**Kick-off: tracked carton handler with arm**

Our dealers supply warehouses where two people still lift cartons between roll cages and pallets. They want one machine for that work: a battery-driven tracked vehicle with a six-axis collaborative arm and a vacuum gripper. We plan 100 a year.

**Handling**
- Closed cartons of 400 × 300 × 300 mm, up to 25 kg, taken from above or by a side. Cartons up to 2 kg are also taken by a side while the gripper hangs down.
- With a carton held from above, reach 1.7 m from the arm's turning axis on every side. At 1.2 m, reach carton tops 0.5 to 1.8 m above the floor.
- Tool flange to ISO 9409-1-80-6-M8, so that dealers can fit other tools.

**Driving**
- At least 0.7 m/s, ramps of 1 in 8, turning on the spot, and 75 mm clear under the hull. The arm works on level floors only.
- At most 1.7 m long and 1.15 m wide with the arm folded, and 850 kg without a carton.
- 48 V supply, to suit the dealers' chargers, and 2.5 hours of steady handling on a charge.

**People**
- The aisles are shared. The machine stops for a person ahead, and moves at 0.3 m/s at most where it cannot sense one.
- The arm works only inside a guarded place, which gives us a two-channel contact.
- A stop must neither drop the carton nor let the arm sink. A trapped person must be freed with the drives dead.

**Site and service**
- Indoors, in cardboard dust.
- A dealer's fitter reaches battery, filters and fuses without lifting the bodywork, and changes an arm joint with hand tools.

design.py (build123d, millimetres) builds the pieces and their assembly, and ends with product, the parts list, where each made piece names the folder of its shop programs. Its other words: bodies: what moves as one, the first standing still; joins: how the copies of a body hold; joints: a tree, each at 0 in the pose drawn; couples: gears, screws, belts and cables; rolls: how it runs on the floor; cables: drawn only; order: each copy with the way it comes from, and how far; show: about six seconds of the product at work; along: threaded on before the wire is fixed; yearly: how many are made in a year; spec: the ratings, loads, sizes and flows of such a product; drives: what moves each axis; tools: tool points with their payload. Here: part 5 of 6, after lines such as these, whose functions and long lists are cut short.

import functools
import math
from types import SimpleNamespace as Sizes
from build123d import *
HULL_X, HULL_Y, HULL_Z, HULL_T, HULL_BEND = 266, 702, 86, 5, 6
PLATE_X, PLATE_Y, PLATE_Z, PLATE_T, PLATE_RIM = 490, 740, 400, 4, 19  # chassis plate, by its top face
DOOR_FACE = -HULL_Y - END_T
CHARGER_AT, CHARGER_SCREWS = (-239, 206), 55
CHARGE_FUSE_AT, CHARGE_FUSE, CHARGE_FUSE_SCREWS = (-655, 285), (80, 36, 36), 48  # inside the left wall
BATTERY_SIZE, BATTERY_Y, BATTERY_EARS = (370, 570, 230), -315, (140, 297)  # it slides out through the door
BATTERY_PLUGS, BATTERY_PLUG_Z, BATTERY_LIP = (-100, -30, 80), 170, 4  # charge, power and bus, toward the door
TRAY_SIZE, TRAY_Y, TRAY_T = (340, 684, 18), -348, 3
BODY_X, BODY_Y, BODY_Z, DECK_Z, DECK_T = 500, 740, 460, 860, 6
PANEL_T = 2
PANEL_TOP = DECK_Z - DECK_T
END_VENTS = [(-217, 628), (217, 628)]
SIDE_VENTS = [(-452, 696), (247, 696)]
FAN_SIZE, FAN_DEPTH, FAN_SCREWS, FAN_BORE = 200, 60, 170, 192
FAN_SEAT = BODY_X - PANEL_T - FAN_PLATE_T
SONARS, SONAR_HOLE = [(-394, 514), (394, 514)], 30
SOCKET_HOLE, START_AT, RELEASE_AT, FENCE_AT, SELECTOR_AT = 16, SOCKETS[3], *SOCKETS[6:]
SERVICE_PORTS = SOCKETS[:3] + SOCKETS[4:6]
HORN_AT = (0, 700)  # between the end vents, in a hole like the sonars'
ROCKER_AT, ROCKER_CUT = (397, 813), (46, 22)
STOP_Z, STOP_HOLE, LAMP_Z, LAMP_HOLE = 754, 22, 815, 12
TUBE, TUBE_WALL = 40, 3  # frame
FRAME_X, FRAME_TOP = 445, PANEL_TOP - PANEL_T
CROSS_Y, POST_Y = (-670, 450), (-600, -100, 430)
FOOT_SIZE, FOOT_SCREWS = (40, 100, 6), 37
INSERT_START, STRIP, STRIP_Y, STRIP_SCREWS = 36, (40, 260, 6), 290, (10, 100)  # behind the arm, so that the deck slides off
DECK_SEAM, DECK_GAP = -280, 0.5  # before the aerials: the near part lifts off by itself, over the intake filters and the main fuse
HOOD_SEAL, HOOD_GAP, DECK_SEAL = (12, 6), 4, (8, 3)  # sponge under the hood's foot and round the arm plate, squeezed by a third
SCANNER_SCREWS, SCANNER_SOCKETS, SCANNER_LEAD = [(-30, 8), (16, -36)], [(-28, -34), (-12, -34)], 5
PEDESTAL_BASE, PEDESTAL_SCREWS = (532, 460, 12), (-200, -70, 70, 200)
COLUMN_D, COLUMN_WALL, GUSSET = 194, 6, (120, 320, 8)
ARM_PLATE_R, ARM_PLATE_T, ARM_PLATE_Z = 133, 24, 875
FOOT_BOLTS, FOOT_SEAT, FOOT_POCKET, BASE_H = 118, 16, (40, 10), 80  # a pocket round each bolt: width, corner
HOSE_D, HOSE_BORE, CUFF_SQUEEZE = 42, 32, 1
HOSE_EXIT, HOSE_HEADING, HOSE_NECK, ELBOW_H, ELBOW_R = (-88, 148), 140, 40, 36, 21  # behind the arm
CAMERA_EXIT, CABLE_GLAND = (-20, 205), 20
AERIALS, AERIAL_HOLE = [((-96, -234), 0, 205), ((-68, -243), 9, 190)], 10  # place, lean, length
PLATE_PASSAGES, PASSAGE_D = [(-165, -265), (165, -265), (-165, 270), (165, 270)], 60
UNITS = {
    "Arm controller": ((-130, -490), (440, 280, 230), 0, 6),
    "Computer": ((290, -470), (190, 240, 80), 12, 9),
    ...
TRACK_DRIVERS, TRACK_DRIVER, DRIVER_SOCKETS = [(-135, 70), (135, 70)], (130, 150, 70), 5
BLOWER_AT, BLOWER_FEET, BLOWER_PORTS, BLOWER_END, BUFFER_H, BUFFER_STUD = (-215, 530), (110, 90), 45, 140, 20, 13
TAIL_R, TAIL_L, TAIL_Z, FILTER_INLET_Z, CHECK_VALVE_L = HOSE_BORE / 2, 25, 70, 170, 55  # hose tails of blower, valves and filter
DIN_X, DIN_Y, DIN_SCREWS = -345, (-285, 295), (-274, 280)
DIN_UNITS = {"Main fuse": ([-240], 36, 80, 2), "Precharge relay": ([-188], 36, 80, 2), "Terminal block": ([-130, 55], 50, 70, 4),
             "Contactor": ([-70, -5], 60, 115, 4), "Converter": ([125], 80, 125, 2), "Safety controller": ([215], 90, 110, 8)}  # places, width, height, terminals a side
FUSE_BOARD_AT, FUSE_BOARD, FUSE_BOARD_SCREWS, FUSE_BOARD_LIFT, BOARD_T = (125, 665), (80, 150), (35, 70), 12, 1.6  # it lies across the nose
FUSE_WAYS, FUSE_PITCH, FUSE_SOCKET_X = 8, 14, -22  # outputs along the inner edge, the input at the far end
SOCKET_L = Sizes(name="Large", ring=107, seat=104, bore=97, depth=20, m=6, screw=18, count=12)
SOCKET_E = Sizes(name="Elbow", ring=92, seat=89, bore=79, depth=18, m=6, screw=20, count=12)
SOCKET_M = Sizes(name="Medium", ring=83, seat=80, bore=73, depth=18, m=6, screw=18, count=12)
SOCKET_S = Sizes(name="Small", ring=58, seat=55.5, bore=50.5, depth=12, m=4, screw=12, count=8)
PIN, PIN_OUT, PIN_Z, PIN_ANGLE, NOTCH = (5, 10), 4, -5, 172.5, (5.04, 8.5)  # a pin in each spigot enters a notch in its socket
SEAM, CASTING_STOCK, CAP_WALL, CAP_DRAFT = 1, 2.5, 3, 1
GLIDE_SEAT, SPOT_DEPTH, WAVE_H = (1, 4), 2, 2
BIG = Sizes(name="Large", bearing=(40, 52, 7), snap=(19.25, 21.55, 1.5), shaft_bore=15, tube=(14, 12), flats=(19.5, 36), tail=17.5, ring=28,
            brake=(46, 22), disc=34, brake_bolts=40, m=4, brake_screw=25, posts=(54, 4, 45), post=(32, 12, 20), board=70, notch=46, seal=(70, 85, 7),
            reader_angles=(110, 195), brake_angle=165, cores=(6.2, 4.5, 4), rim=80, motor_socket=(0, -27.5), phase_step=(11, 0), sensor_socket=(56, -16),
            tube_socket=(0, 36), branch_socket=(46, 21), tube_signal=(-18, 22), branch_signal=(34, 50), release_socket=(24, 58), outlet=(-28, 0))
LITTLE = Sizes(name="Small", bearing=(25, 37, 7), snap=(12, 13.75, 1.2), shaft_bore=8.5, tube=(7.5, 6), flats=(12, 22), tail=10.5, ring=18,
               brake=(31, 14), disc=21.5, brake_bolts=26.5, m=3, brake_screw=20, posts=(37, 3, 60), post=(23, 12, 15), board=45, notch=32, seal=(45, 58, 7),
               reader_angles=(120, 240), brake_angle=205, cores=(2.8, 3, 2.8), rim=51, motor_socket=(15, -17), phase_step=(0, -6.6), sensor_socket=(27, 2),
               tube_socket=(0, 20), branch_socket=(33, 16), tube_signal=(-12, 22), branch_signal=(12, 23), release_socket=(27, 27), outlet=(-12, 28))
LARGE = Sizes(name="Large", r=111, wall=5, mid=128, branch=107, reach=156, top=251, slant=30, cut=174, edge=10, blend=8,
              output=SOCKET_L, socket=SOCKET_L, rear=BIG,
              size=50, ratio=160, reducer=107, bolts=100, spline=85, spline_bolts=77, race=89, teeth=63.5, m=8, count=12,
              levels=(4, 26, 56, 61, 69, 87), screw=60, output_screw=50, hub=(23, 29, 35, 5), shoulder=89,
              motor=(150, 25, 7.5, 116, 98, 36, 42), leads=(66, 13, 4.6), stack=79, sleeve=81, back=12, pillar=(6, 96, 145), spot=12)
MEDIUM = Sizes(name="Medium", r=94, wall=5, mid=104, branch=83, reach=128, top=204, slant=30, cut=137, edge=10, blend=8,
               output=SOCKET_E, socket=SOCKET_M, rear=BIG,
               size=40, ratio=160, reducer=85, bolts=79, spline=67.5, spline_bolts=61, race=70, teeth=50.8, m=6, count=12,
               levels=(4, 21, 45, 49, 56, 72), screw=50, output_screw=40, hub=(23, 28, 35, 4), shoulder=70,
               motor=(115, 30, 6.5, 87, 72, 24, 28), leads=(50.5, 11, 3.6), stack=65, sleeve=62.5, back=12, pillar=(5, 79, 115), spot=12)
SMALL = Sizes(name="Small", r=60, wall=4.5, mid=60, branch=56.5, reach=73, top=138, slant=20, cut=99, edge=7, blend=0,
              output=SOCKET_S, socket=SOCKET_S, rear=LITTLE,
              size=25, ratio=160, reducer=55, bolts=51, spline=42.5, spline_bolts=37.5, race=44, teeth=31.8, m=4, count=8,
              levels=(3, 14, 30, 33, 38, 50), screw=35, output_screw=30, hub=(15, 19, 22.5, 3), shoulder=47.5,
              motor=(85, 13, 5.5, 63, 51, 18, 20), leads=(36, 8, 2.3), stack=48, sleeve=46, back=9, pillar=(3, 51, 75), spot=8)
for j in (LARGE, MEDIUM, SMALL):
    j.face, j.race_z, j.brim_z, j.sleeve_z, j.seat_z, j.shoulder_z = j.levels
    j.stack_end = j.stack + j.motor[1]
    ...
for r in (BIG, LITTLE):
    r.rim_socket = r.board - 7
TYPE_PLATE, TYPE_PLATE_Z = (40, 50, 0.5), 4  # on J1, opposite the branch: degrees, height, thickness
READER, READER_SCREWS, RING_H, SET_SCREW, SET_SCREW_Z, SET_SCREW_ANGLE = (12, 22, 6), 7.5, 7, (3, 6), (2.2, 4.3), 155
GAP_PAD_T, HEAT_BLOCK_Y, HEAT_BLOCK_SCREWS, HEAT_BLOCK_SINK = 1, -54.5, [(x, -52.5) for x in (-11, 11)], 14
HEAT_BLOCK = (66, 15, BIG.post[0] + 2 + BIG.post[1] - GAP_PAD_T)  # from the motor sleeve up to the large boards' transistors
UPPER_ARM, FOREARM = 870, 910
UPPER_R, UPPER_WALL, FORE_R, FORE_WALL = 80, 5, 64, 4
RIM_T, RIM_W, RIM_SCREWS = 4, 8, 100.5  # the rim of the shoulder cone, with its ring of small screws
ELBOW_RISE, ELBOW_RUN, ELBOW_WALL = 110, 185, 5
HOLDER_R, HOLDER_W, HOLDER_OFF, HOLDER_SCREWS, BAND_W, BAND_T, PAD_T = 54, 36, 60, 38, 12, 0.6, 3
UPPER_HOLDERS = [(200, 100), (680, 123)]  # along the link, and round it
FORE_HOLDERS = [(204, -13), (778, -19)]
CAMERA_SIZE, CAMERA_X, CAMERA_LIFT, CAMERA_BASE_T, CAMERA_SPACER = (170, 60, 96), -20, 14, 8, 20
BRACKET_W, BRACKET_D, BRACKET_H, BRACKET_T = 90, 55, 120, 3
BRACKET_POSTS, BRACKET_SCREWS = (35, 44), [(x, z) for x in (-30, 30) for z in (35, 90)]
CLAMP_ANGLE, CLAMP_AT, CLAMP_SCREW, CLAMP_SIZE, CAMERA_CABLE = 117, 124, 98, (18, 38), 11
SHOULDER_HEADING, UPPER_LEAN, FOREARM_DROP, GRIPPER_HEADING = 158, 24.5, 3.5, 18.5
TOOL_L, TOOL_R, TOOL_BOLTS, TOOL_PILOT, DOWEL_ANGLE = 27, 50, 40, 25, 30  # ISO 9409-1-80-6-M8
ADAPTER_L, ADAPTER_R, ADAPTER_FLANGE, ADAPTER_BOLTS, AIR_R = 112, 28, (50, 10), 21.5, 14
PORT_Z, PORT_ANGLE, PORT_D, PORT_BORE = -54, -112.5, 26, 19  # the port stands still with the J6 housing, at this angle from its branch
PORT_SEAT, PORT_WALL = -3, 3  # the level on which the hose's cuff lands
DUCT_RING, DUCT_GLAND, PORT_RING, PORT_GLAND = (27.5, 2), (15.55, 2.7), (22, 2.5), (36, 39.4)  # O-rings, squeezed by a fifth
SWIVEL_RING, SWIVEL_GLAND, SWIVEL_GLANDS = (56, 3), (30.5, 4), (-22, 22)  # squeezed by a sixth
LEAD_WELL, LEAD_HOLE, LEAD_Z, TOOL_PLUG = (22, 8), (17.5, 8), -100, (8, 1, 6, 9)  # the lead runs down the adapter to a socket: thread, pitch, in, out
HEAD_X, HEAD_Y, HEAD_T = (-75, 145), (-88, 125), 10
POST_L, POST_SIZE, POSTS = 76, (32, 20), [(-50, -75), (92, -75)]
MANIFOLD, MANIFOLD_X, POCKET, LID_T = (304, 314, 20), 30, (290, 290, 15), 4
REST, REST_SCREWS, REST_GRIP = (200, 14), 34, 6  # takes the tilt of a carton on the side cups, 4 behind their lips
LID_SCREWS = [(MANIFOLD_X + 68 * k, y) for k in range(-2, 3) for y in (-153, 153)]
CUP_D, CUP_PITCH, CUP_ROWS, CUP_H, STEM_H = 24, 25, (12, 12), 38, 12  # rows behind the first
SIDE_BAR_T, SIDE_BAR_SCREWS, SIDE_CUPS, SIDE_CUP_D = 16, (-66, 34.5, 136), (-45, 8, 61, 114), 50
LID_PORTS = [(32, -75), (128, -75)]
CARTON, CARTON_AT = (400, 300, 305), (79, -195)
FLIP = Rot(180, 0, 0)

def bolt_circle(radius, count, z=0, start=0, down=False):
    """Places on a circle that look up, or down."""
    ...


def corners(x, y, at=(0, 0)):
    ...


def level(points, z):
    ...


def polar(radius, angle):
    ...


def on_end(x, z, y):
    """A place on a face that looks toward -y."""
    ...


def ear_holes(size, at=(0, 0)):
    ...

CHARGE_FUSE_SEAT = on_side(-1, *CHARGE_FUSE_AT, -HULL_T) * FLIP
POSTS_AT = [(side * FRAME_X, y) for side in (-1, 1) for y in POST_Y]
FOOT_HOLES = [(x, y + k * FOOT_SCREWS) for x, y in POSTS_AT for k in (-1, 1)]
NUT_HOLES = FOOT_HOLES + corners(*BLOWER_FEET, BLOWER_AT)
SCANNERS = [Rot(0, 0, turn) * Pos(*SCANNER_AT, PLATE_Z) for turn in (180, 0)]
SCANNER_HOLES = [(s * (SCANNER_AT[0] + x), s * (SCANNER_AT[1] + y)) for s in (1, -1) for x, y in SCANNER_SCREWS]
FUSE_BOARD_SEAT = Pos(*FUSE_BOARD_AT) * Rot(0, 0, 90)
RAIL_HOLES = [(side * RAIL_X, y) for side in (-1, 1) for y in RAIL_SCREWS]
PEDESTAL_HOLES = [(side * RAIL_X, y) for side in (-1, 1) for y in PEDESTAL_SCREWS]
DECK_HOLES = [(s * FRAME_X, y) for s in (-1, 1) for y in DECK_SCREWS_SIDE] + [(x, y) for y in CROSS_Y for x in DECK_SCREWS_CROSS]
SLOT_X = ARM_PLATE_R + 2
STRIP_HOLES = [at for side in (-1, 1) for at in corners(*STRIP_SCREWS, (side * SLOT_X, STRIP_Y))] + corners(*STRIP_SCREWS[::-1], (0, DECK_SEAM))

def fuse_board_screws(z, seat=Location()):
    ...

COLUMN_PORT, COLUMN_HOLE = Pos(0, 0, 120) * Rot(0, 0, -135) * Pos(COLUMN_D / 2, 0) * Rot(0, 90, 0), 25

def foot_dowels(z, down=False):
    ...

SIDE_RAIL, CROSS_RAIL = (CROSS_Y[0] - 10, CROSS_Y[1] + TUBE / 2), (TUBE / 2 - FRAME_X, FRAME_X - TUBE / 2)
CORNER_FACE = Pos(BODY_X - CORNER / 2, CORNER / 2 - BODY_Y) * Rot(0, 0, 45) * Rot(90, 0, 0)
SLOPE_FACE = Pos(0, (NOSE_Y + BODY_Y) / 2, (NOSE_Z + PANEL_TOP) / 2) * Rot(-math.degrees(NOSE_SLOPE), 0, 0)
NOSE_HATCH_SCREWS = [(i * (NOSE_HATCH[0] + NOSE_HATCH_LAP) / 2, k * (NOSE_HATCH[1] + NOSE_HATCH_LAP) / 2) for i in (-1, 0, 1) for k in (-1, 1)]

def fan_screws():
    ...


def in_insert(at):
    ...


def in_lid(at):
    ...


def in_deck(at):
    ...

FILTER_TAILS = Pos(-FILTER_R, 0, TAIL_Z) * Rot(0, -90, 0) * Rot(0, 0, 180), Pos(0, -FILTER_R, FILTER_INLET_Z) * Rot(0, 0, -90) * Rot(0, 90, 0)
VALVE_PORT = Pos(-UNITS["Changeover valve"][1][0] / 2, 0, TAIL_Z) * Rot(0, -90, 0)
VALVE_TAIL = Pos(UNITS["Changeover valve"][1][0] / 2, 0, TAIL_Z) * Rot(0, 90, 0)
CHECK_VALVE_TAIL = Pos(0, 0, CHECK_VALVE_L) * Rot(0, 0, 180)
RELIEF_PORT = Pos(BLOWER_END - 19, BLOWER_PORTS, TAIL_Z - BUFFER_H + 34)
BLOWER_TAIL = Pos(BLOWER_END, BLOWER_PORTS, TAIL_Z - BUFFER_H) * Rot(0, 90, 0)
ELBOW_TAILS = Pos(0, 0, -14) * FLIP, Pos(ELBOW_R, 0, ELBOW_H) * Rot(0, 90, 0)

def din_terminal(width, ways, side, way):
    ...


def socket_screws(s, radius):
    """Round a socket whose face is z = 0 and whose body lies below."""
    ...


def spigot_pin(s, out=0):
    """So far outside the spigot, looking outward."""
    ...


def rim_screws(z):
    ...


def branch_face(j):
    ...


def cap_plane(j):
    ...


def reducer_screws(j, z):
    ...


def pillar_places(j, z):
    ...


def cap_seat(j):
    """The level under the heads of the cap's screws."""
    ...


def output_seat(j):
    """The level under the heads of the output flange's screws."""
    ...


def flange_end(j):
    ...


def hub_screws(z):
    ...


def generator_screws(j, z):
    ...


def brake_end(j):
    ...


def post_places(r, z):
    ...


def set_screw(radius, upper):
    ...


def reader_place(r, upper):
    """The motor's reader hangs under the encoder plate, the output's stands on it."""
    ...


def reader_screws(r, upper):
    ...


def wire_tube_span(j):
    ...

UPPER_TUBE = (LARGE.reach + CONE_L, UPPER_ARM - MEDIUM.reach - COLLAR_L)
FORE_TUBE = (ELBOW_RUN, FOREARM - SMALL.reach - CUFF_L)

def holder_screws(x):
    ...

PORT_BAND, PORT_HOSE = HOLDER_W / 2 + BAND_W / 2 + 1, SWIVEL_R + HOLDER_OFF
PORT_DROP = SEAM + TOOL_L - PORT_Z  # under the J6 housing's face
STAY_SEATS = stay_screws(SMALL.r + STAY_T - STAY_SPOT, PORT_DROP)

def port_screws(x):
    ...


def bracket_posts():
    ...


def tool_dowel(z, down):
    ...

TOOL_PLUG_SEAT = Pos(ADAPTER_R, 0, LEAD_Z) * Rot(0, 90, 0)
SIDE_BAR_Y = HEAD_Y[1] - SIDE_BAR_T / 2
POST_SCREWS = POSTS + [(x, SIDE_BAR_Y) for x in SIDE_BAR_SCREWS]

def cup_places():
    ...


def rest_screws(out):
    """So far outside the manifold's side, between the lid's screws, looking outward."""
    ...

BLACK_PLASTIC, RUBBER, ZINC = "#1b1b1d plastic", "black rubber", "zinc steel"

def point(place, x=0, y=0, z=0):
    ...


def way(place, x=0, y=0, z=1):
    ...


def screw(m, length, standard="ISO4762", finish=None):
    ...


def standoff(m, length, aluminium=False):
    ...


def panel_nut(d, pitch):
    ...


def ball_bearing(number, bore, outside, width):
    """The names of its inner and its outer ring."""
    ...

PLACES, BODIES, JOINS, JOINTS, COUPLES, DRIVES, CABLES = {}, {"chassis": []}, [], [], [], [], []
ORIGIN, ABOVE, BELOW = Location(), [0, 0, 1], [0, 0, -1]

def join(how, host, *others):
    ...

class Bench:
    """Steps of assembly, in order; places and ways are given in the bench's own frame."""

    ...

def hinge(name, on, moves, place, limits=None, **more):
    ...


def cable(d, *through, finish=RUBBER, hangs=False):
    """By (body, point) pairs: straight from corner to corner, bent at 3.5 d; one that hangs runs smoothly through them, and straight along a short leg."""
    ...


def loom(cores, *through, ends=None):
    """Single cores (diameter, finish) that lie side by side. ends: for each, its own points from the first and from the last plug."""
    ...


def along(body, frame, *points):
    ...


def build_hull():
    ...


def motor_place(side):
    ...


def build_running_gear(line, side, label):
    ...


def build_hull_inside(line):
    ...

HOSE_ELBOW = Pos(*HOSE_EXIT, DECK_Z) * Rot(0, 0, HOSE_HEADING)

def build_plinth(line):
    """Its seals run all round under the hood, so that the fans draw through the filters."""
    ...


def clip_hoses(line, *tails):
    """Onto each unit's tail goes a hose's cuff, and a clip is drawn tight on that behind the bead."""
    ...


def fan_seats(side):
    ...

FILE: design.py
def build_body(line):
    top, lid = PLATE_Z, Bench("chassis plate")
    plate = lid.put("Chassis plate", Pos(0, 0, top))
    join("press", plate, *lid.put_all("Clinch nut M8", level(NUT_HOLES, top - PLATE_T), BELOW, 20))
    line.bring(lid, ABOVE, 30)
    line.fasten(screw(8, 16), level(RAIL_HOLES, top))
    for x, y in PLATE_PASSAGES:
        join("snap", plate, line.put("Edge grommet", Pos(x, y, top), ABOVE, 12))
    pedestal, foot = Bench("pedestal"), top + PEDESTAL_BASE[2]
    base = pedestal.put("Pedestal base", Pos(0, 0, top))
    column = pedestal.put("Pedestal column", Pos(0, 0, foot), ABOVE, 20)
    gussets = pedestal.put_all("Gusset", [p * Rot(90, 0, 0) for p in bolt_circle(COLUMN_D / 2, 4, foot)], ABOVE, 20)
    seat = pedestal.put("Arm plate", Pos(0, 0, ARM_PLATE_Z), ABOVE, 20)
    join("weld", column, base, seat, *gussets)
    join("weld", base, *gussets)
    join("press", seat, *pedestal.put_all("Dowel 8x20", foot_dowels(ARM_PLATE_Z - 11), ABOVE, 20))
    join("snap", column, pedestal.fasten("Column grommet", [Pos(0, 0, foot) * COLUMN_PORT], 20)[0])
    line.bring(pedestal, ABOVE, 30)
    line.fasten(screw(12, 30), level(PEDESTAL_HOLES, foot))

    for name, (at, size, *_) in UNITS.items():
        line.put(name, Pos(*at, top), ABOVE, 30)
        line.fasten(screw(4, 8), level(ear_holes(size, at), top + 3), 30)
    valve, drum = (Pos(*UNITS[name][0], top) for name in ("Changeover valve", "Vacuum filter"))
    line.fasten("Non-return valve", [valve * VALVE_PORT], 30)
    line.fasten("Rubber buffer", level(corners(*BLOWER_FEET, BLOWER_AT), top), 15)
    line.put("Blower", Pos(*BLOWER_AT, top + BUFFER_H), ABOVE, 30)
    line.fasten(screw(8, 12), level(corners(*BLOWER_FEET, BLOWER_AT), top + BUFFER_H + 5), 20)
    line.fasten("Relief valve", [Pos(*BLOWER_AT, top + BUFFER_H) * RELIEF_PORT], 20)
    clip_hoses(line, ("Blower-1", Pos(*BLOWER_AT, top + BUFFER_H) * BLOWER_TAIL), ("Non-return valve-1", valve * VALVE_PORT * CHECK_VALVE_TAIL),
               ("Changeover valve-1", valve * VALVE_TAIL), *[("Vacuum filter-1", drum * tail) for tail in FILTER_TAILS])
    rail = line.put("Mounting rail", Pos(DIN_X, 0, top), ABOVE, 20)
    line.fasten(screw(4, 6, "ISO7380"), [Pos(DIN_X, y, top + 1) for y in DIN_SCREWS])
    for name, (places, *_) in DIN_UNITS.items():
        for y in places:
            join("snap", rail, line.put(name, Pos(DIN_X, y, top), ABOVE, 20))
    line.fasten(standoff(3, FUSE_BOARD_LIFT), fuse_board_screws(top, FUSE_BOARD_SEAT), 15)
    line.put("Fuse board", FUSE_BOARD_SEAT * Pos(0, 0, top + FUSE_BOARD_LIFT), ABOVE, 20)
    line.fasten(screw(3, 6, "ISO7380"), fuse_board_screws(top + FUSE_BOARD_LIFT + BOARD_T, FUSE_BOARD_SEAT))
    line.put_all("Laser scanner", SCANNERS, ABOVE, 20)
    line.fasten(screw(4, 8), level(SCANNER_HOLES, top + 4), 20)
    build_plinth(line)

    frame = Bench("frame")
    sides = [frame.put("Side rail", Pos(-FRAME_X, 0, FRAME_TOP))]
    crosses = frame.put_all("Cross rail", [Pos(0, y, FRAME_TOP) * Rot(0, 0, 90) for y in CROSS_Y], [1, 0, 0], 20)
    sides.append(frame.put("Side rail", Pos(FRAME_X, 0, FRAME_TOP), [1, 0, 0], 20))
    for rail in sides:
        join("weld", rail, *crosses)
    for x, y in POSTS_AT:
        post = frame.put("Frame post", Pos(x, y - TUBE / 2, top + FOOT_SIZE[2]) * Rot(90, 0, 0), BELOW, 20)
        join("weld", post, sides[x > 0], frame.put("Frame foot", Pos(x, y, top), BELOW, 20))
    for (x, y), nut in zip(DECK_HOLES, frame.put_all("Rivet nut M5", level(DECK_HOLES, FRAME_TOP), ABOVE, 20)):
        join("crimp", sides[x > 0] if abs(x) == FRAME_X else crosses[y > 0], nut)
    for y, turn in zip(SIDE_RAIL, (90, -90)):
        for rail, plug in zip(sides, frame.fasten("Tube plug", [Pos(side * FRAME_X, y, FRAME_TOP - TUBE / 2) * Rot(turn, 0, 0) for side in (-1, 1)], 20)):
            join("press", rail, plug)
    line.bring(frame, ABOVE, 480)
    for side in (-1, 1):
        line.fasten(screw(8, 16), level([at for at in FOOT_HOLES if at[0] * side > 0], top + FOOT_SIZE[2]), 150)

    hood = Bench("hood")
    end = hood.put("End panel")
    walls = hood.put("Right panel", ORIGIN, [1, 0, 0], 100), hood.put("Left panel", ORIGIN, [-1, 0, 0], 100)
    nose = hood.put("Nose panel", ORIGIN, [0, 1, 0], 340)
    join("weld", end, *walls)
    join("weld", nose, *walls)
    join("crimp", nose, *hood.fasten("Rivet nut M5", [SLOPE_FACE * p for p in level(NOSE_HATCH_SCREWS, 0)], 20))
    for side, wall in zip((1, -1), walls):  # on a bead of sealant; the fans' screws clamp them
        join("glue", wall, *hood.put_all("Fan plate", fan_seats(side), [-side, 0, 0], 80))
    for vent in [Pos(x, PANEL_T - BODY_Y, z) * Rot(-90, 0, 0) for x, z in END_VENTS]:
        join("magnet", end, hood.unit([("Filter magnet", vent, None), ("Filter mat", vent, None)], way(vent), 100)[0])
    sonars = [on_end(x, z, -BODY_Y) for x, z in SONARS] + [Pos(x, BODY_Y, z) * Rot(-90, 0, 0) for x, z in SONARS]
    hood.panel_mount("Ultrasonic sensor", sonars, SONAR_HOLE, 1.5, PANEL_T)
    hood.panel_mount("Warning horn", [on_end(*HORN_AT, -BODY_Y)], SONAR_HOLE, 1.5, PANEL_T)
    for name, places in (("Start button", [START_AT]), ("Release button", [RELEASE_AT]), ("Release selector", [SELECTOR_AT]), ("Service socket", SERVICE_PORTS + [FENCE_AT])):
        hood.panel_mount(name, [on_end(x, z, -BODY_Y) for x, z in places], SOCKET_HOLE, 1, PANEL_T)
    hood.panel_mount("Status lamp", [Pos(0, 0, LAMP_Z) * CORNER_FACE], LAMP_HOLE, 1, PANEL_T)
    stop, rocker = Pos(0, 0, STOP_Z) * CORNER_FACE, on_end(*ROCKER_AT, -BODY_Y)
    hood.unit([("Stop collar", stop, None), ("Stop head", stop, None)], way(stop), 50)
    hood.fasten(panel_nut(STOP_HOLE, 1), [stop * Pos(0, 0, -PANEL_T) * FLIP], 120)
    join("snap", end, hood.unit([("Rocker frame", rocker, None), ("Rocker", rocker, None)], way(rocker), 30)[0])
    line.bring(hood, ABOVE, 420)
    for side in (1, -1):
        line.put_all("Fan", fan_seats(side), [-side, 0, 0], 80)
        line.fasten(screw(5, 12, "ISO7380", ZINC), [Pos(side * BODY_X, y, z) * Rot(0, 90 * side, 0) for y, z in fan_screws()])

    insert, deck, strip_screw = Bench("deck insert"), Bench("deck"), screw(5, 12, "ISO10642", "blackened steel")
    join("glue", seat, line.put("Deck seal", Pos(0, 0, DECK_Z - DECK_SEAL[0]), in_place="wound"))
    insert.put("Deck insert", Pos(0, 0, DECK_Z))
    insert.put_all("Deck strip", [Pos(side * SLOT_X, STRIP_Y, PANEL_TOP) for side in (-1, 1)], BELOW, 20)
    insert.fasten(strip_screw, level([at for at in STRIP_HOLES if in_insert(at)], DECK_Z))
    insert.panel_mount("Hose elbow", [HOSE_ELBOW], HOSE_NECK, 1.5, DECK_T)
    insert.panel_mount("Cable gland", [Pos(*CAMERA_EXIT, DECK_Z)], CABLE_GLAND, 1.5, DECK_T)
    line.bring(insert, ABOVE, 60)
    clip_hoses(line, *[("Hose elbow-1", HOSE_ELBOW * tail) for tail in ELBOW_TAILS])
    deck.put("Deck", Pos(0, 0, DECK_Z))
    deck.put("Deck strip", Pos(0, DECK_SEAM, PANEL_TOP) * Rot(0, 0, 90), BELOW, 20)
    deck.fasten(strip_screw, level([at for at in filter(in_deck, STRIP_HOLES) if at[1] < 0], DECK_Z))
    for name, (at, _, _) in zip(("Straight aerial", "Tilted aerial"), AERIALS):
        deck.panel_mount(name, [Pos(*at, DECK_Z) * Rot(0, 0, 20)], AERIAL_HOLE, 0.75, DECK_T)
    line.bring(deck, ABOVE, 60)
    line.put("Deck lid", Pos(0, 0, DECK_Z), ABOVE, 20)
    line.fasten(screw(5, 20, "ISO10642", "blackened steel"), level(DECK_HOLES, DECK_Z))
    line.fasten(strip_screw, level([at for at in STRIP_HOLES if in_lid(at) or in_deck(at) and at[1] > 0], DECK_Z))
    line.put("Nose hatch", SLOPE_FACE, way(SLOPE_FACE), 20)
    line.fasten(screw(5, 16, "ISO7380"), [SLOPE_FACE * p for p in level(NOSE_HATCH_SCREWS, PANEL_T)])


def pin_spigot(bench, spigot, s, face):
    join("press", spigot, *bench.fasten("Dowel {}x{}".format(*PIN), [face * spigot_pin(s, PIN_OUT - PIN[1])], 15))


def build_joint(label, j, frame, output, case, driven):
    """One joint, built on the bench: its housing lies in frame on the body case, its output flange in output on the body driven."""
    r, size, rotor = j.rear, j.name, f"{label} rotor"
    joint, turned = Bench(label, case, frame), frame.inverse() * output
    inner, outer = ball_bearing(6808 if r is BIG else 6805, *r.bearing)
    limits, speed, rated, peak, brake = AXES[label]
    housing = joint.put(f"{size} housing")

    # The magnets are bonded to the shaft and cured first; a mandrel in its bore then guides them into the stator.
    motor, spindle, stack = Bench(f"{label} motor", case, frame), Bench(f"{label} shaft", rotor, frame), Pos(0, 0, j.stack)
    shaft = spindle.put(f"{size} motor shaft")
    magnets = spindle.put(f"{size} rotor", stack, ABOVE, j.plate_z - j.stack + 5)
    join("glue", shaft, magnets)
    sleeve = motor.put(f"{size} motor sleeve")
    stator, _ = motor.unit([(f"{size} stator", stack, None), (f"{size} windings", stack, None)], BELOW, 65)
    join("glue", sleeve, stator)
    motor.bring(spindle, BELOW, j.plate_z - j.sleeve_z + 5)
    rear = motor.unit([(inner, Pos(0, 0, j.bearing_z), rotor), (outer, Pos(0, 0, j.bearing_z), None)], ABOVE, 45)
    join("snap", shaft, motor.put(f"{r.name} snap ring", Pos(0, 0, j.back_z), ABOVE, 40, rotor))
    holder = motor.put(f"{size} seal holder", Pos(0, 0, j.sleeve_z), BELOW, j.sleeve_z + 15)
    join("glue", sleeve, holder)
    join("press", holder, motor.put(f"{r.name} lip seal", Pos(0, 0, j.sleeve_z), BELOW, j.sleeve_z + 15))
    joint.bring(motor, BELOW, j.plate_z + 5)
    circular_spline, _, _, flexspline, generator = joint.unit([(f"{size} circular spline", turned, driven), (f"{size} roller inner ring", turned, driven), (f"{size} roller outer ring", ORIGIN, None),
                                                 (f"{size} flexspline", ORIGIN, None), (f"{size} wave generator", ORIGIN, rotor)], BELOW, j.sleeve_z + 10)
    joint.fasten(screw(j.m, j.screw), reducer_screws(j, j.race_z), 90)
    joint.fasten(screw(j.hub[3], {3: 12, 4: 20, 5: 25}[j.hub[3]]), generator_screws(j, j.face + j.hub[3] + 2), 45, rotor)
    join("press", housing, joint.put(f"{size} glide ring", ORIGIN, BELOW, 10))

    flange, seat = Bench(f"{label} flange", driven, output), turned * Pos(0, 0, j.face - r.bearing[2])
    front = joint.unit([(inner, seat, rotor), (outer, seat, driven)], BELOW, 15)
    disc = flange.put(f"{size} output flange")
    flange.put(f"{r.name} wave spring", Pos(0, 0, j.face - r.bearing[2] - WAVE_H), ABOVE, 15)
    hub = disc
    if j is SMALL:
        hub = flange.put("Small tube hub", ORIGIN, BELOW, 25)
        flange.fasten(screw(3, 10, "ISO10642"), hub_screws(flange_end(j)), 20)
    join("glue", hub, flange.put(f"{size} wire tube", Pos(0, 0, wire_tube_span(j)[0]), ABOVE, 35))  # it cures in a jig that holds its far end on the axis
    pin_spigot(flange, disc, j.output, Pos(0, 0, -SEAM))
    join("press", shaft, rear[0], front[0])
    joint.bring(flange, BELOW, j.plate_z + 20)
    joint.fasten(screw(j.m, j.output_screw), [turned * p for p in bolt_circle(j.spline_bolts, j.count, output_seat(j), down=True)], body=driven)

    joint.unit([(f"{brake} brake", Pos(0, 0, j.back_z), None), (f"{brake} brake disc", Pos(0, 0, j.back_z), rotor)], ABOVE, 130)
    joint.fasten(screw(r.m, r.brake_screw), bolt_circle(r.brake_bolts, 3, brake_end(j) - r.m - 0.5))
    grub, seat = screw(*SET_SCREW, "ISO4026"), Pos(0, 0, brake_end(j) + 1)
    joint.put(f"{r.name} motor encoder ring", seat, ABOVE, 100, rotor)
    joint.fasten(grub, [seat * set_screw(r.tail + SET_SCREW[1], False)], 20, rotor)
    if r is BIG:
        heat_block = joint.put("Heat block", Pos(0, 0, j.back_z), ABOVE, 130)  # on thermal paste
        joint.fasten(screw(r.m, 40), level(HEAT_BLOCK_SCREWS, j.back_z + HEAT_BLOCK[2] - HEAT_BLOCK_SINK))
        join("glue", heat_block, joint.put("Gap pad", Pos(0, HEAT_BLOCK_Y, j.back_z + HEAT_BLOCK[2]), ABOVE, 90))
    joint.fasten(standoff(r.m, r.post[0], aluminium=True), post_places(r, j.back_z))
    readers = Bench(f"{label} readers", case, frame * Pos(0, 0, j.plate_z))
    plate = readers.put(f"{r.name} encoder plate")
    join("press", plate, readers.put(f"{r.name} tube bush", ORIGIN, ABOVE, 10))
    for upper in (False, True):
        readers.put("Encoder reader", reader_place(r, upper), ABOVE if upper else BELOW, 10)
        readers.fasten(screw(3, 6, "ISO7380"), reader_screws(r, upper))
    joint.bring(readers, ABOVE, 100)
    joint.fasten(standoff(r.m, r.post[1]), post_places(r, j.plate_z + 2))
    seat = Pos(0, 0, j.plate_z + 3)
    joint.put(f"{r.name} output encoder ring", seat, ABOVE, 90, driven)
    joint.fasten(grub, [seat * set_screw(r.tube[0] + SET_SCREW[1], True)], 20, driven)
    joint.put(f"{r.name} driver board", Pos(0, 0, j.board_z), ABOVE, 80)
    joint.fasten(standoff(r.m, r.post[2]), post_places(r, j.board_z + BOARD_T))
    joint.put(f"{r.name} cable plate", Pos(0, 0, j.lid_z), ABOVE, 60)
    joint.fasten(screw(r.m, 6, "ISO7380"), post_places(r, j.lid_z + 1.5))
    m = j.pillar[0]
    joint.fasten(standoff(m, j.pillar[2]), pillar_places(j, j.pillar_z), 120)
    joint.put(f"{size} cap gasket", cap_plane(j).location, ABOVE, 150)
    joint.put(f"{size} cap", ORIGIN, ABOVE, 150)
    joint.put_all(f"Cap sleeve M{m}", pillar_places(j, j.pillar_top), ABOVE, 30)
    if label == "J1":
        joint.put_all("Camera spacer", pillar_places(j, cap_seat(j)), ABOVE, 30)
        joint.put("Camera base", Pos(0, 0, cap_seat(j) + CAMERA_SPACER), ABOVE, 10)
        joint.fasten(screw(m, 40), pillar_places(j, cap_seat(j) + CAMERA_SPACER + CAMERA_BASE_T))
    else:
        joint.fasten(screw(m, {3: 8, 5: 10, 6: 12}[m], finish="blackened steel"), pillar_places(j, cap_seat(j)))

    # The flexspline stands still with the housing, so the rotor turns with the circular spline.
    on_parent = list(BODY_CHAIN).index(case) < list(BODY_CHAIN).index(driven)
    hinge(label, *((case, driven) if on_parent else (driven, case)), frame, limits)
    hinge(rotor, case, rotor, frame)
    COUPLES.append({"follows": rotor, "drive": label, "ratio": (j.ratio + 1) * (1 if on_parent else -1),
                    "between": [generator, circular_spline if on_parent else flexspline], "unit": True})
    DRIVES.append({"joint": label, "by": [stator, magnets], "rated": rated, "peak": peak, "speed": speed, "brake": True})

    return joint


def close_socket(line, s, face, body, ring=True):
    line.fasten(screw(s.m, s.screw, "ISO10642"), [face * p for p in socket_screws(s, s.seat - 0.5)], 25, body)
    if ring:
        line.put(f"{s.name} seam ring", face * Pos(0, 0, -s.depth), body=body, in_place="wound")  # it is stretched over the seam


def build_holder(line, link, radius, place, body, tube):
    middle = place * Pos(radius + HOLDER_OFF, 0)
    saddle = line.put(f"{link} saddle", place, way(place, 1, 0, 0), 30, body)
    band = line.put(f"{link} band", place, body=body, in_place="threaded")
    join("clamp", band, tube, saddle)
    line.put("Hose cap", middle, way(place, 1, 0, 0), 20, body)
    line.fasten("Tapping screw", [middle * p for p in holder_screws(10)], 50, body)
    return middle


def build_swivel(line):
    """Adapter, swivel ring and port go on while the wrist is on the bench, where a driver reaches the stay's screws."""
    join("press", "Tool flange-1", line.put("Dowel 8x20", TOOL * tool_dowel(-9, False)[0], BELOW, 20))
    line.put("Gripper adapter", TOOL, BELOW, 15)
    line.fasten_singly(screw(8, 20), [TOOL * p for p in bolt_circle(TOOL_BOLTS, 6, -ADAPTER_FLANGE[1], down=True)], 25)
    swivel, inlet = Bench("swivel ring", "wrist 2", PORT), Bench("hose port", "wrist 2", PORT)
    ring = swivel.put("Swivel ring")
    seals = swivel.put_all("Swivel O-ring", [Pos(0, 0, z) for z in SWIVEL_GLANDS], in_place="wound")  # they are folded into their grooves
    join("press", ring, *seals)
    line.bring(swivel, BELOW, ADAPTER_L)
    port = inlet.put("Hose port")
    inlet.put("Port O-ring", Pos(sum(PORT_GLAND) / 2, 0) * Rot(0, 90, 0), in_place="wound")  # it is rolled into its groove
    line.bring(inlet, way(PORT, 1, 0, 0), 30)
    join("clamp", line.put("Adapter band", PORT * Pos(0, 0, PORT_BAND), body="wrist 2", in_place="threaded"), ring, port)
    line.fasten(screw(4, 12, "ISO7380", "blackened steel"), [PORT * seat for seat in STAY_SEATS], 15, "wrist 2")
    line.fasten("Tool socket", [TOOL * TOOL_PLUG_SEAT], 15)


def build_gripper(line):
    line.body = "tool"
    cuff = line.put("Hose cuff", PORT * Pos(PORT_HOSE, 0, PORT_SEAT), ABOVE, TAIL_L + 2, "wrist 2")
    join("clamp", cuff, "Hose port-1", line.put("Port clamp", PORT * Pos(PORT_HOSE, 0), way(PORT, 1, 0, 0), 30, "wrist 2"))
    line.fasten("Tapping screw", [PORT * p for p in port_screws(PORT_HOSE + 10)], 50, "wrist 2")
    line.put("Duct O-ring", TOOL * Pos(0, 0, DUCT_GLAND[1] / 2 - ADAPTER_L), BELOW, 10)
    line.put("Head plate", TOOL * Pos(0, 0, -ADAPTER_L), BELOW, 20)
    line.fasten_singly(screw(6, 20), [LID * p for p in bolt_circle(ADAPTER_BOLTS, 4, POST_L, 45, True)], 30)
    box = Bench("suction box", "tool", LID)
    lid = box.put("Manifold lid")
    for name, at in zip(("Release valve", "Pressure switch"), LID_PORTS):
        box.fasten(name, [Pos(*at)], 12)
    join("glue", lid, box.put("Air duct", ORIGIN, ABOVE, 20))
    box.put_all("Gripper post", level(POSTS, 0), ABOVE, 10)
    join("glue", lid, box.put("Side cup bar", Pos(0, SIDE_BAR_Y), ABOVE, 10))  # flange sealant round its air holes
    box.fasten("Sealing washer", [Pos(x, y, -LID_T) * FLIP for x, y in POST_SCREWS], 10)
    box.fasten(screw(6, 16), [Pos(x, y, -LID_T - 1) * FLIP for x, y in POST_SCREWS], 30)
    box.put("Manifold seal", Pos(0, 0, -LID_T), BELOW, 20)
    box.put("Manifold", Pos(0, 0, -LID_T), BELOW, 20)
    box.fasten(screw(4, 12), level(LID_SCREWS, 0), 100)
    box.put("Carton rest", Pos(0, 0, -LID_T), [0, 1, 0], 20)
    box.fasten(screw(4, 12), [Pos(0, 0, -LID_T) * p for p in rest_screws(REST_GRIP)], 30)
    seats = level(cup_places(), -LID_T - MANIFOLD[2])
    sideways = [Pos(x, HEAD_Y[1], POST_L / 2) * Rot(90, 0, 0) for x in SIDE_CUPS]
    for cup, places, come in (("Suction cup", seats, BELOW), ("Side cup", sideways, [0, 1, 0])):
        stems = box.put_all("Cup stem", places, come, 15)
        for stem, bellows in zip(stems, box.put_all(cup, [p * Pos(0, 0, -STEM_H) for p in places], come, 12)):
            join("snap", stem, bellows)
    line.bring(box, BELOW, 30)
    line.fasten_singly(screw(6, 20), [LID * p for p in level(POST_SCREWS, POST_L + HEAD_T)], 25)
    # The 144 main cups (1,728 N) take full cartons, from above or, with the wrist level, by a side: 25 kg at 152 from the lips then ask 4.8 N for peel
    #   and 3.4 N for shear (friction 0.5) of the 12 N of a top cup, whichever side is up. The four side cups carry light ones, to 2 kg, as here.
    line.put("Carton", TOOL * Pos(CARTON_AT[0], HEAD_Y[1] + STEM_H + CUP_H + CARTON[1] / 2, CARTON_AT[1]), way(TOOL, 0, 1, 0), 20)


def frame_at(origin, x, z):
    return Plane(origin, x_dir=x, z_dir=z).location


# Range from the pose, degrees a second, rated and peak N m, brake. Rated is motor x ratio x 0.75 at most, peak the reducer's limit.
BEND_AT_ELBOW = 90 + FOREARM_DROP + UPPER_LEAN
AXES = {"J1": ([-158, 202], 100, 1080, 1530, "Medium"), "J2": ([-100 + UPPER_LEAN, 100 + UPPER_LEAN], 100, 1080, 1530, "Large"),
        "J3": ([-160 - BEND_AT_ELBOW, 160 - BEND_AT_ELBOW], 120, 580, 840, "Medium"), "J4": ([-180, 180], 180, 140, 229, "Small"),
        "J5": ([-180, 180], 180, 140, 229, "Small"), "J6": ([-180, 180], 180, 140, 229, "Small")}
BODY_CHAIN = ("chassis", "shoulder", "upper arm", "forearm", "wrist 1", "wrist 2", "tool")
VERTICAL, ACROSS, AHEAD = Vector(0, 0, 1), Vector(*polar(1, SHOULDER_HEADING)), Vector(*polar(1, SHOULDER_HEADING - 90))
UPPER_WAY = VERTICAL * math.cos(math.radians(UPPER_LEAN)) - AHEAD * math.sin(math.radians(UPPER_LEAN))
FORE_WAY = AHEAD * math.cos(math.radians(FOREARM_DROP)) - VERTICAL * math.sin(math.radians(FOREARM_DROP))
WRIST_STEP = SMALL.mid + SEAM + SMALL.reach
BASE = Pos(0, 0, ARM_PLATE_Z + BASE_H)
J1 = frame_at(BASE.position + VERTICAL * SEAM, ACROSS, VERTICAL)
J2 = frame_at(J1.position + VERTICAL * LARGE.mid + ACROSS * (LARGE.reach + SEAM), UPPER_WAY, ACROSS)
UPPER = frame_at(J2.position + ACROSS * LARGE.mid, ACROSS, UPPER_WAY)
J3 = frame_at(UPPER.position + UPPER_WAY * UPPER_ARM - ACROSS * MEDIUM.mid, -UPPER_WAY, ACROSS)
ELBOW = frame_at(J3.position - ACROSS * SEAM, FORE_WAY, -ACROSS)
FORE = frame_at(ELBOW.position - ACROSS * ELBOW_RISE, ACROSS.cross(FORE_WAY) * -1, FORE_WAY)
WRIST = FORE.position + FORE_WAY * FOREARM
J4 = frame_at(WRIST + ACROSS * SMALL.mid, -FORE_WAY, -ACROSS)
J5 = frame_at(WRIST + ACROSS * WRIST_STEP - AHEAD * SMALL.mid, -ACROSS, AHEAD)
J6 = frame_at(WRIST + (ACROSS - AHEAD) * WRIST_STEP - VERTICAL * SMALL.mid, AHEAD, VERTICAL)
TOOL_SOCKET = Pos(J6.position - VERTICAL * SEAM) * Rot(0, 0, GRIPPER_HEADING)
TOOL = TOOL_SOCKET * Pos(0, 0, -TOOL_L)
PORT = J6 * Pos(0, 0, -PORT_DROP) * Rot(0, 0, PORT_ANGLE)
LID = TOOL * Pos(0, 0, -ADAPTER_L - HEAD_T - POST_L)
CAMERA = J1 * Pos(0, 0, cap_seat(LARGE) + CAMERA_SPACER + CAMERA_BASE_T)
CLAMP = CAMERA * Rot(0, 0, CLAMP_ANGLE) * Pos(CLAMP_AT, 0)


def build_arm(line):
    """Returns the middles of the hose's holders."""
    seam = Pos(0, 0, SEAM)
    line.put("Arm base", BASE, ABOVE, 20)
    line.fasten(screw(12, 35, finish="blackened steel"), bolt_circle(FOOT_BOLTS, 8, ARM_PLATE_Z + FOOT_SEAT, 22.5))
    line.bring(build_joint("J1", LARGE, J1, BASE * seam, "shoulder", "chassis"), ABOVE, 30)
    close_socket(line, SOCKET_L, BASE, "chassis")
    join("glue", "Large housing-1", line.put("Type plate", J1 * Pos(0, 0, TYPE_PLATE_Z) * Rot(0, 0, 180), way(J1, -1, 0, 0), 10, "shoulder"))
    face = J1 * branch_face(LARGE)
    line.bring(build_joint("J2", LARGE, J2, face * seam, "upper arm", "shoulder"), way(face), 30)
    close_socket(line, SOCKET_L, face, "shoulder")

    arm, face, far = Bench("upper arm tube", "upper arm"), J2 * branch_face(LARGE), J3 * branch_face(MEDIUM)
    upper = arm.put("Upper arm tube", UPPER * Pos(0, 0, UPPER_TUBE[0]))
    cone, collar = arm.put("Shoulder cone", face, way(face, 0, 0, -1), 25), arm.put("Elbow collar", far, way(face), 25)
    join("weld", upper, cone, collar)
    pin_spigot(arm, cone, SOCKET_L, face)
    pin_spigot(arm, collar, SOCKET_M, far)
    line.bring(arm, way(face), 30)
    line.fasten(screw(3, 10, "ISO7380"), [face * p for p in rim_screws(RIM_T)], 20, "upper arm")
    close_socket(line, SOCKET_L, face, "upper arm", ring=False)
    line.bring(build_joint("J3", MEDIUM, J3, ELBOW * FLIP * seam, "upper arm", "forearm"), way(face), 30)
    close_socket(line, SOCKET_M, far, "upper arm")

    arm, far = Bench("forearm tube", "forearm"), J4 * branch_face(SMALL)
    fore = arm.put("Forearm tube", FORE * Pos(0, 0, FORE_TUBE[0]))
    bend, cuff = arm.put("Forearm elbow", ELBOW, way(far), 25), arm.put("Wrist cuff", far, way(FORE), 25)
    join("weld", fore, bend, cuff)
    pin_spigot(arm, cuff, SOCKET_S, far)
    line.bring(arm, way(ELBOW), 30)
    close_socket(line, SOCKET_E, ELBOW * FLIP, "forearm")
    sockets = [far, J5 * branch_face(SMALL), J6 * branch_face(SMALL), TOOL_SOCKET]
    wrist = Bench("wrist", "tool")
    for k, frame in enumerate((J4, J5, J6)):
        case, driven = BODY_CHAIN[3 + k: 5 + k]
        joint = build_joint(f"J{4 + k}", SMALL, frame, sockets[k + 1] * seam, case, driven)
        if k:
            wrist.bring(joint, way(sockets[k], 0, 0, -1), 20)
            close_socket(wrist, SOCKET_S, sockets[k], case)
        else:
            wrist.bring(joint)
    wrist.put("Tool flange", TOOL_SOCKET, BELOW, 20)
    close_socket(wrist, SOCKET_S, TOOL_SOCKET, "tool", ring=False)
    build_swivel(wrist)
    line.bring(wrist, way(far, 0, 0, -1), 20)
    close_socket(line, SOCKET_S, far, "forearm")

    camera = Bench("camera", "shoulder", CAMERA)
    camera.put("Camera bracket")
    camera.put("Camera", ORIGIN, [0, -1, 0], 35)
    camera.fasten(screw(5, 12, "ISO7380", ZINC), [Pos(x, BRACKET_T, z) * Rot(-90, 0, 0) for x, z in BRACKET_SCREWS])
    line.bring(camera, ABOVE, 20)
    line.fasten(screw(5, 10, "ISO7380"), [CAMERA * p for p in level(bracket_posts(), BRACKET_T)], 30, "shoulder")
    line.put("Cable clamp", CLAMP, ABOVE, 40, "shoulder")
    line.fasten(screw(5, 10, "ISO7380"), [CLAMP * Pos(CLAMP_SCREW - CLAMP_AT, 0, 3)], 30, "shoulder")
    return ([build_holder(line, "Upper arm", UPPER_R, UPPER * Pos(0, 0, z) * Rot(0, 0, angle), "upper arm", upper) for z, angle in UPPER_HOLDERS]
            + [build_holder(line, "Forearm", FORE_R, FORE * Pos(0, 0, z) * Rot(0, 0, angle), "forearm", fore) for z, angle in FORE_HOLDERS])


LINE = Bench()
LINE.bring(build_hull())
build_running_gear(LINE, 1, "right")
build_running_gear(LINE, -1, "left")
build_hull_inside(LINE)
build_body(LINE)
HOLDERS = build_arm(LINE)
build_gripper(LINE)


# ================================================================ hose and cables
ORANGE, RED, GREY, GREEN, YELLOW, VIOLET = "#e06010 plastic", "red plastic", "grey plastic", "#1f8a4c plastic", "yellow plastic", "#6a3fa0 plastic"


def through_holder(body, middle):
    return along(body, middle, (0, 0, -HOLDER_W / 2 - 4), (0, 0, HOLDER_W / 2 + 4))


def fixed(*points):
    return along("chassis", ORIGIN, *points)


# The hose is corrugated, and is drawn smooth
# It is clipped to the deck's elbow. Its loop lies slack on the deck, and the bight behind the arm gives what J1 winds up.
(FILTER_AT, FILTER_SIZE), (VALVE_SPOT, VALVE_SIZE) = UNITS["Vacuum filter"][:2], UNITS["Changeover valve"][:2]
FILTER_INLET, HOSE = (FILTER_AT[0], FILTER_AT[1] - FILTER_SIZE[1] / 2 - TAIL_L, PLATE_Z + FILTER_INLET_Z), "#161616 rubber"

cable(HOSE_D, *along("chassis", HOSE_ELBOW, (ELBOW_R + TAIL_L, 0, ELBOW_H), (ELBOW_R + TAIL_L + 5, 0, ELBOW_H)),
      *fixed((-192, 285, 905), (-125, 385, 920), (0, 345, 935), (70, 200, 945), (130, 35, 950), (130, -125, 928), (60, -250, 896), (-67, -285, 892), (-179, -262, 938)),
      *along("upper arm", ORIGIN, (-268, -170, 1040)), *through_holder("upper arm", HOLDERS[0]), *through_holder("upper arm", HOLDERS[1]),
      *along("upper arm", ORIGIN, (-392, -335, 1715), (-452, -385, 1765)), *along("forearm", ORIGIN, (-392, -430, 1850), (-275, -406, 1934), (-200, -276, 1988)),
      *through_holder("forearm", HOLDERS[2]), *through_holder("forearm", HOLDERS[3]),
      *along("forearm", ORIGIN, (20, 560, 1945), (-100, 560, 1925), (-165, 440, 1900)), *along("wrist 2", ORIGIN, (-118, 364, 1842), (-10, 378, 1791)),
      *along("wrist 2", PORT, (PORT_HOSE, 0, PORT_SEAT + TAIL_L + 2), (PORT_HOSE, 0, PORT_SEAT + TAIL_L)), finish=HOSE, hangs=True)
cable(HOSE_D, *fixed(FILTER_INLET, (FILTER_INLET[0], 350, FILTER_INLET[2]), (*HOSE_EXIT, 650), (*HOSE_EXIT, DECK_Z - 14 - TAIL_L)), finish=HOSE)
for start, end in ((BLOWER_AT[0] + BLOWER_END, VALVE_SPOT[0] - VALVE_SIZE[0] / 2 - CHECK_VALVE_L), (VALVE_SPOT[0] + VALVE_SIZE[0] / 2, FILTER_AT[0] - FILTER_SIZE[0] / 2)):
    cable(HOSE_D, *fixed((start + TAIL_L, FILTER_AT[1], PLATE_Z + TAIL_Z), (end - TAIL_L, FILTER_AT[1], PLATE_Z + TAIL_Z)), finish=HOSE)

# ---------------------------------------------------------------- in the arm
ARM = [(LARGE, J1, "shoulder"), (LARGE, J2, "upper arm"), (MEDIUM, J3, "upper arm"), (SMALL, J4, "forearm"), (SMALL, J5, "wrist 1"), (SMALL, J6, "wrist 2")]


def plugs(j, frame, body, power, signal):
    """Where plus, minus, the signal cable and the brake release cable end on a board."""
    step = Vector(-power[1], power[0]).normalized() * j.rear.cores[0] * 0.6
    ends = [(power[0] + k * step.X, power[1] + k * step.Y) for k in (-1, 1)] + [signal, j.rear.release_socket]
    return [along(body, frame, (*at, j.plug_z)) for at in ends]


def by_tube(j, frame, body, socket=None):
    """From the board into the wire tube, in which the loose cores twist: the way, and its plugs."""
    socket = socket or j.rear.tube_socket
    return along(body, frame, (*socket, j.plug_z), (0, 0, j.plug_z)), plugs(j, frame, body, socket, j.rear.tube_signal)


def by_branch(j, frame, body):
    r, (x, y) = j.rear, j.rear.branch_socket
    path = along(body, frame, (x, y, j.plug_z), (math.sqrt(r.rim ** 2 - y ** 2), y, j.plug_z), (j.reach - (22 if j is SMALL else 48), 0, j.mid))
    return path, plugs(j, frame, body, r.branch_socket, r.branch_signal)


def trunk(r, start, end, *via):
    power, signal, release = r.cores
    loom([(power, RED), (power, RUBBER), (signal, YELLOW), (release, VIOLET)], *start[0], *via, *end[0][::-1], ends=list(zip(start[1], end[1])))


for j, frame, body in ARM:
    r, (lead, _, core) = j.rear, j.leads
    rise = [(lead, 0, j.wall_z - 1.5), (lead, 0, j.lid_z - core)]
    for k, turn in zip((1, 0, -1), (-135, -45, 45)):
        (x, y), (u, v) = polar(0.72 * core, turn), [at + k * step for at, step in zip(r.motor_socket, r.phase_step)]
        cable(core, *along(body, frame, *[(a + x, b + y, z) for a, b, z in rise], (u, v, j.lid_z - core)), finish=ORANGE)
    x, y = polar(0.72 * core, 135)
    cable(1.5, *along(body, frame, (lead + x, y, j.wall_z - 1.5), (lead + x, y, j.plug_z - 2), (*r.sensor_socket, j.plug_z - 2)), finish=GREY)
    cable(2, *along(body, frame * Rot(0, 0, r.brake_angle), (r.brake[0], 0, j.back_z + 6), (r.board + 3, 0, j.back_z + 6), (r.board + 3, 0, j.plug_z),
                    (r.rim_socket, 0, j.plug_z)), finish=RED)
    for angle, z in zip(r.reader_angles, (-3, 5)):
        cable(2, *along(body, frame * Rot(0, 0, angle), (r.ring + 0.5 + READER[0], 0, j.plate_z + z), (r.board + 3, 0, j.plate_z + z), (r.board + 3, 0, j.plug_z),
                        (r.rim_socket, 0, j.plug_z)), finish=GREY)
trunk(BIG, by_branch(*ARM[0]), by_tube(*ARM[1]))
trunk(BIG, by_branch(*ARM[1]), by_branch(*ARM[2]))
trunk(LITTLE, by_tube(*ARM[2], BIG.outlet), by_branch(*ARM[3]), *along("forearm", ELBOW, (0, 0, ELBOW_RISE)))
for near, far in zip(ARM[3:], ARM[4:]):
    trunk(LITTLE, by_tube(*near), by_branch(*far))
VALVE_AT, SWITCH_AT = LID_PORTS
cable(2.5, *by_tube(*ARM[5], LITTLE.outlet)[0], *along("tool", TOOL, (0, 0, 10), (LEAD_HOLE[0], 0, 0), (LEAD_HOLE[0], 0, LEAD_Z + 14), (ADAPTER_R - TOOL_PLUG[2], 0, LEAD_Z)))
cable(3.5, *along("tool", TOOL * TOOL_PLUG_SEAT, (0, 0, TOOL_PLUG[3]), (0, 0, 30)),
      *along("tool", LID, (ADAPTER_R + 30, 0, 22), (VALVE_AT[0], -30, 22), (VALVE_AT[0], VALVE_AT[1] + 11, 22)))
cable(3, *along("tool", LID, (VALVE_AT[0], VALVE_AT[1] + 11, 12), (VALVE_AT[0], -45, 12), (SWITCH_AT[0], -45, 12), (SWITCH_AT[0], SWITCH_AT[1] + 9, 12)), finish=GREY)


# ---------------------------------------------------------------- in the body
def terminal(name, k, side, way_, height=570):
    """From a terminal on the rail up to a height."""
    places, width, tall, ways = DIN_UNITS[name]
    x, y = din_terminal(width, ways, side, way_)
    return [(DIN_X + x, places[k] + y, z) for z in (PLATE_Z + 0.6 * tall, height)]


def safety(side, way_, height):
    return terminal("Safety controller", 0, side, way_, height)


def socket(name, k, run=30):
    """From a unit's socket straight out."""
    (x, y), (width, length, height), _, count = UNITS[name]
    return [(x + width * ((k + 0.5) / count - 0.5), y + length / 2 + 10 + out, PLATE_Z + height / 2) for out in (0, run)]


def driver_socket(side, k, run):
    """Motor, encoder, CAN, safe torque off and brake release, supply."""
    (x, y), (width, length, height) = TRACK_DRIVERS[side > 0], TRACK_DRIVER
    return [(x + side * width * ((k + 0.5) / DRIVER_SOCKETS - 0.5), y + length / 2 + 10 + out, HULL_Z + HULL_T + height / 2) for out in (0, run)]


def fused_way(k, height):
    return [point(FUSE_BOARD_SEAT, FUSE_SOCKET_X, FUSE_PITCH * (k - FUSE_WAYS / 2), z) for z in (PLATE_Z + FUSE_BOARD_LIFT + 12, height)]


def scanner_lead(k, plug, height):
    """Supply, Ethernet."""
    return [point(SCANNERS[k], *SCANNER_SOCKETS[plug], z) for z in (22, height - PLATE_Z)]


def battery_plug(k, aside, run, height):
    """From a plug toward the door, and up to pass back over the battery."""
    x, y = BATTERY_PLUGS[k] + aside, BATTERY_FRONT - 20
    return [(x, y, PLUG_Z), (x, y - run, PLUG_Z), (x, y - run, height)]


def passage(k, x, y, *heights):
    return [(PLATE_PASSAGES[k][0] + x, PLATE_PASSAGES[k][1] + y, z) for z in heights]


def behind(place, depth, run):
    return [point(place, 0, 0, -depth - out) for out in (0, run)]


def fitting(at, run):
    return behind(on_end(*at, -BODY_Y), 18, run)


def fan_lead(side, k):
    y, z = SIDE_VENTS[k]
    return [(side * x, y + 88, z - 70) for x in (FAN_SEAT - FAN_DEPTH, 405)]


def lane(x, z, *stops):
    """Along the body."""
    return [(x, y, z) for y in stops]


def wire(d, finish, start, via, end):
    cable(d, *fixed(*start, *via, *end[::-1]), finish=finish)


def pair(d, start, via, end):
    loom([(d, RED), (d, RUBBER)], *fixed(*start, *via, *end[::-1]))


# 48 V
BATTERY_FRONT, PLUG_Z, OVER_BATTERY = BATTERY_Y - BATTERY_SIZE[1] / 2, HULL_Z + HULL_T + TRAY_SIZE[2] + BATTERY_PLUG_Z, 366
for aside, finish, end in ((-9, RED, terminal("Main fuse", 0, 1, 0, 535)), (9, RUBBER, terminal("Terminal block", 0, 1, 0, 550))):
    wire(12, finish, battery_plug(1, aside, 45, OVER_BATTERY), [(BATTERY_PLUGS[1] + aside, -480, OVER_BATTERY)] + passage(0, aside, 0, OVER_BATTERY, end[1][2]), end)
for near, far in ((("Main fuse", 0, -1, 1), ("Terminal block", 0, 1, 1)), (("Terminal block", 0, -1, 2), ("Contactor", 0, 1, 0)),
                  (("Contactor", 0, -1, 2), ("Contactor", 1, 1, 0)), (("Contactor", 1, -1, 2), ("Terminal block", 1, 1, 0))):
    wire(12, RED, terminal(*near), [], terminal(*far))
wire(12, RUBBER, terminal("Terminal block", 0, -1, 0, 600), [], terminal("Terminal block", 1, -1, 0, 600))
for side in (-1, 1):
    wire(3.5, RED, terminal("Precharge relay", 0, side, 1, 500), lane(DIN_X + 62 * side, 500, -165, -30), terminal("Contactor", 1, side, 1, 500))
for k, finish in enumerate((RED, RUBBER)):
    wire(7.5, finish, terminal("Terminal block", 1, -1, 2 + k, 615 + 12 * k), [(-405, -150, 615 + 12 * k)], socket("Arm controller", k, 45))
CHARGE_PINS = [behind(on_end(CHARGER_AT[0] + x, CHARGER_AT[1], DOOR_FACE), 20, 31) for x in (-5, 5)]
FUSE_ENDS = [[point(CHARGE_FUSE_SEAT, k * (CHARGE_FUSE[0] / 2 + out), 0, CHARGE_FUSE[2] / 2) for out in (0, 35)] for k in (-1, 1)]
wire(9, RED, CHARGE_PINS[0], [], FUSE_ENDS[0][:1])
wire(9, RED, FUSE_ENDS[1], [], battery_plug(0, 9, 35, FUSE_ENDS[1][1][2]))
wire(9, RUBBER, CHARGE_PINS[1], [], battery_plug(0, -9, 35, CHARGER_AT[1]))
pair(3.5, terminal("Terminal block", 0, 1, 2, 585), lane(-275, 585, -95, 75), terminal("Converter", 0, 1, 0, 585))
pair(5.5, terminal("Terminal block", 0, 1, 3, 600), lane(-255, 600, -70, 330) + [(-405, 420, 600)], [(BLOWER_AT[0] - 150 - out, BLOWER_AT[1], PLATE_Z + BUFFER_H + 150) for out in (0, 40)])

# Tracks
for side, way_, height in ((-1, 2, 515), (1, 3, 535)):
    pair(7.5, terminal("Terminal block", 1, 1, way_, height), [(-215, 170 + 30 * side, height)] + passage(2 + (side > 0), 0, 10, height, 295) + [(side * 187, 195, 295)],
         driver_socket(side, 4, 40))
    power, encoder = ([point(motor_place(side), 0, -83 - out, z) for out in (0, run)] for z, run in ((125, 35), (85, 65)))
    loom([(5.5, ORANGE)] * 3 + [(4, RED)], *fixed(*driver_socket(side, 0, 35), (power[1][0], 240, 130), *power[::-1]))
    wire(6, GREEN, driver_socket(side, 1, 25), [(side * 109, 180, 215), (encoder[1][0], 240, 225)], encoder)
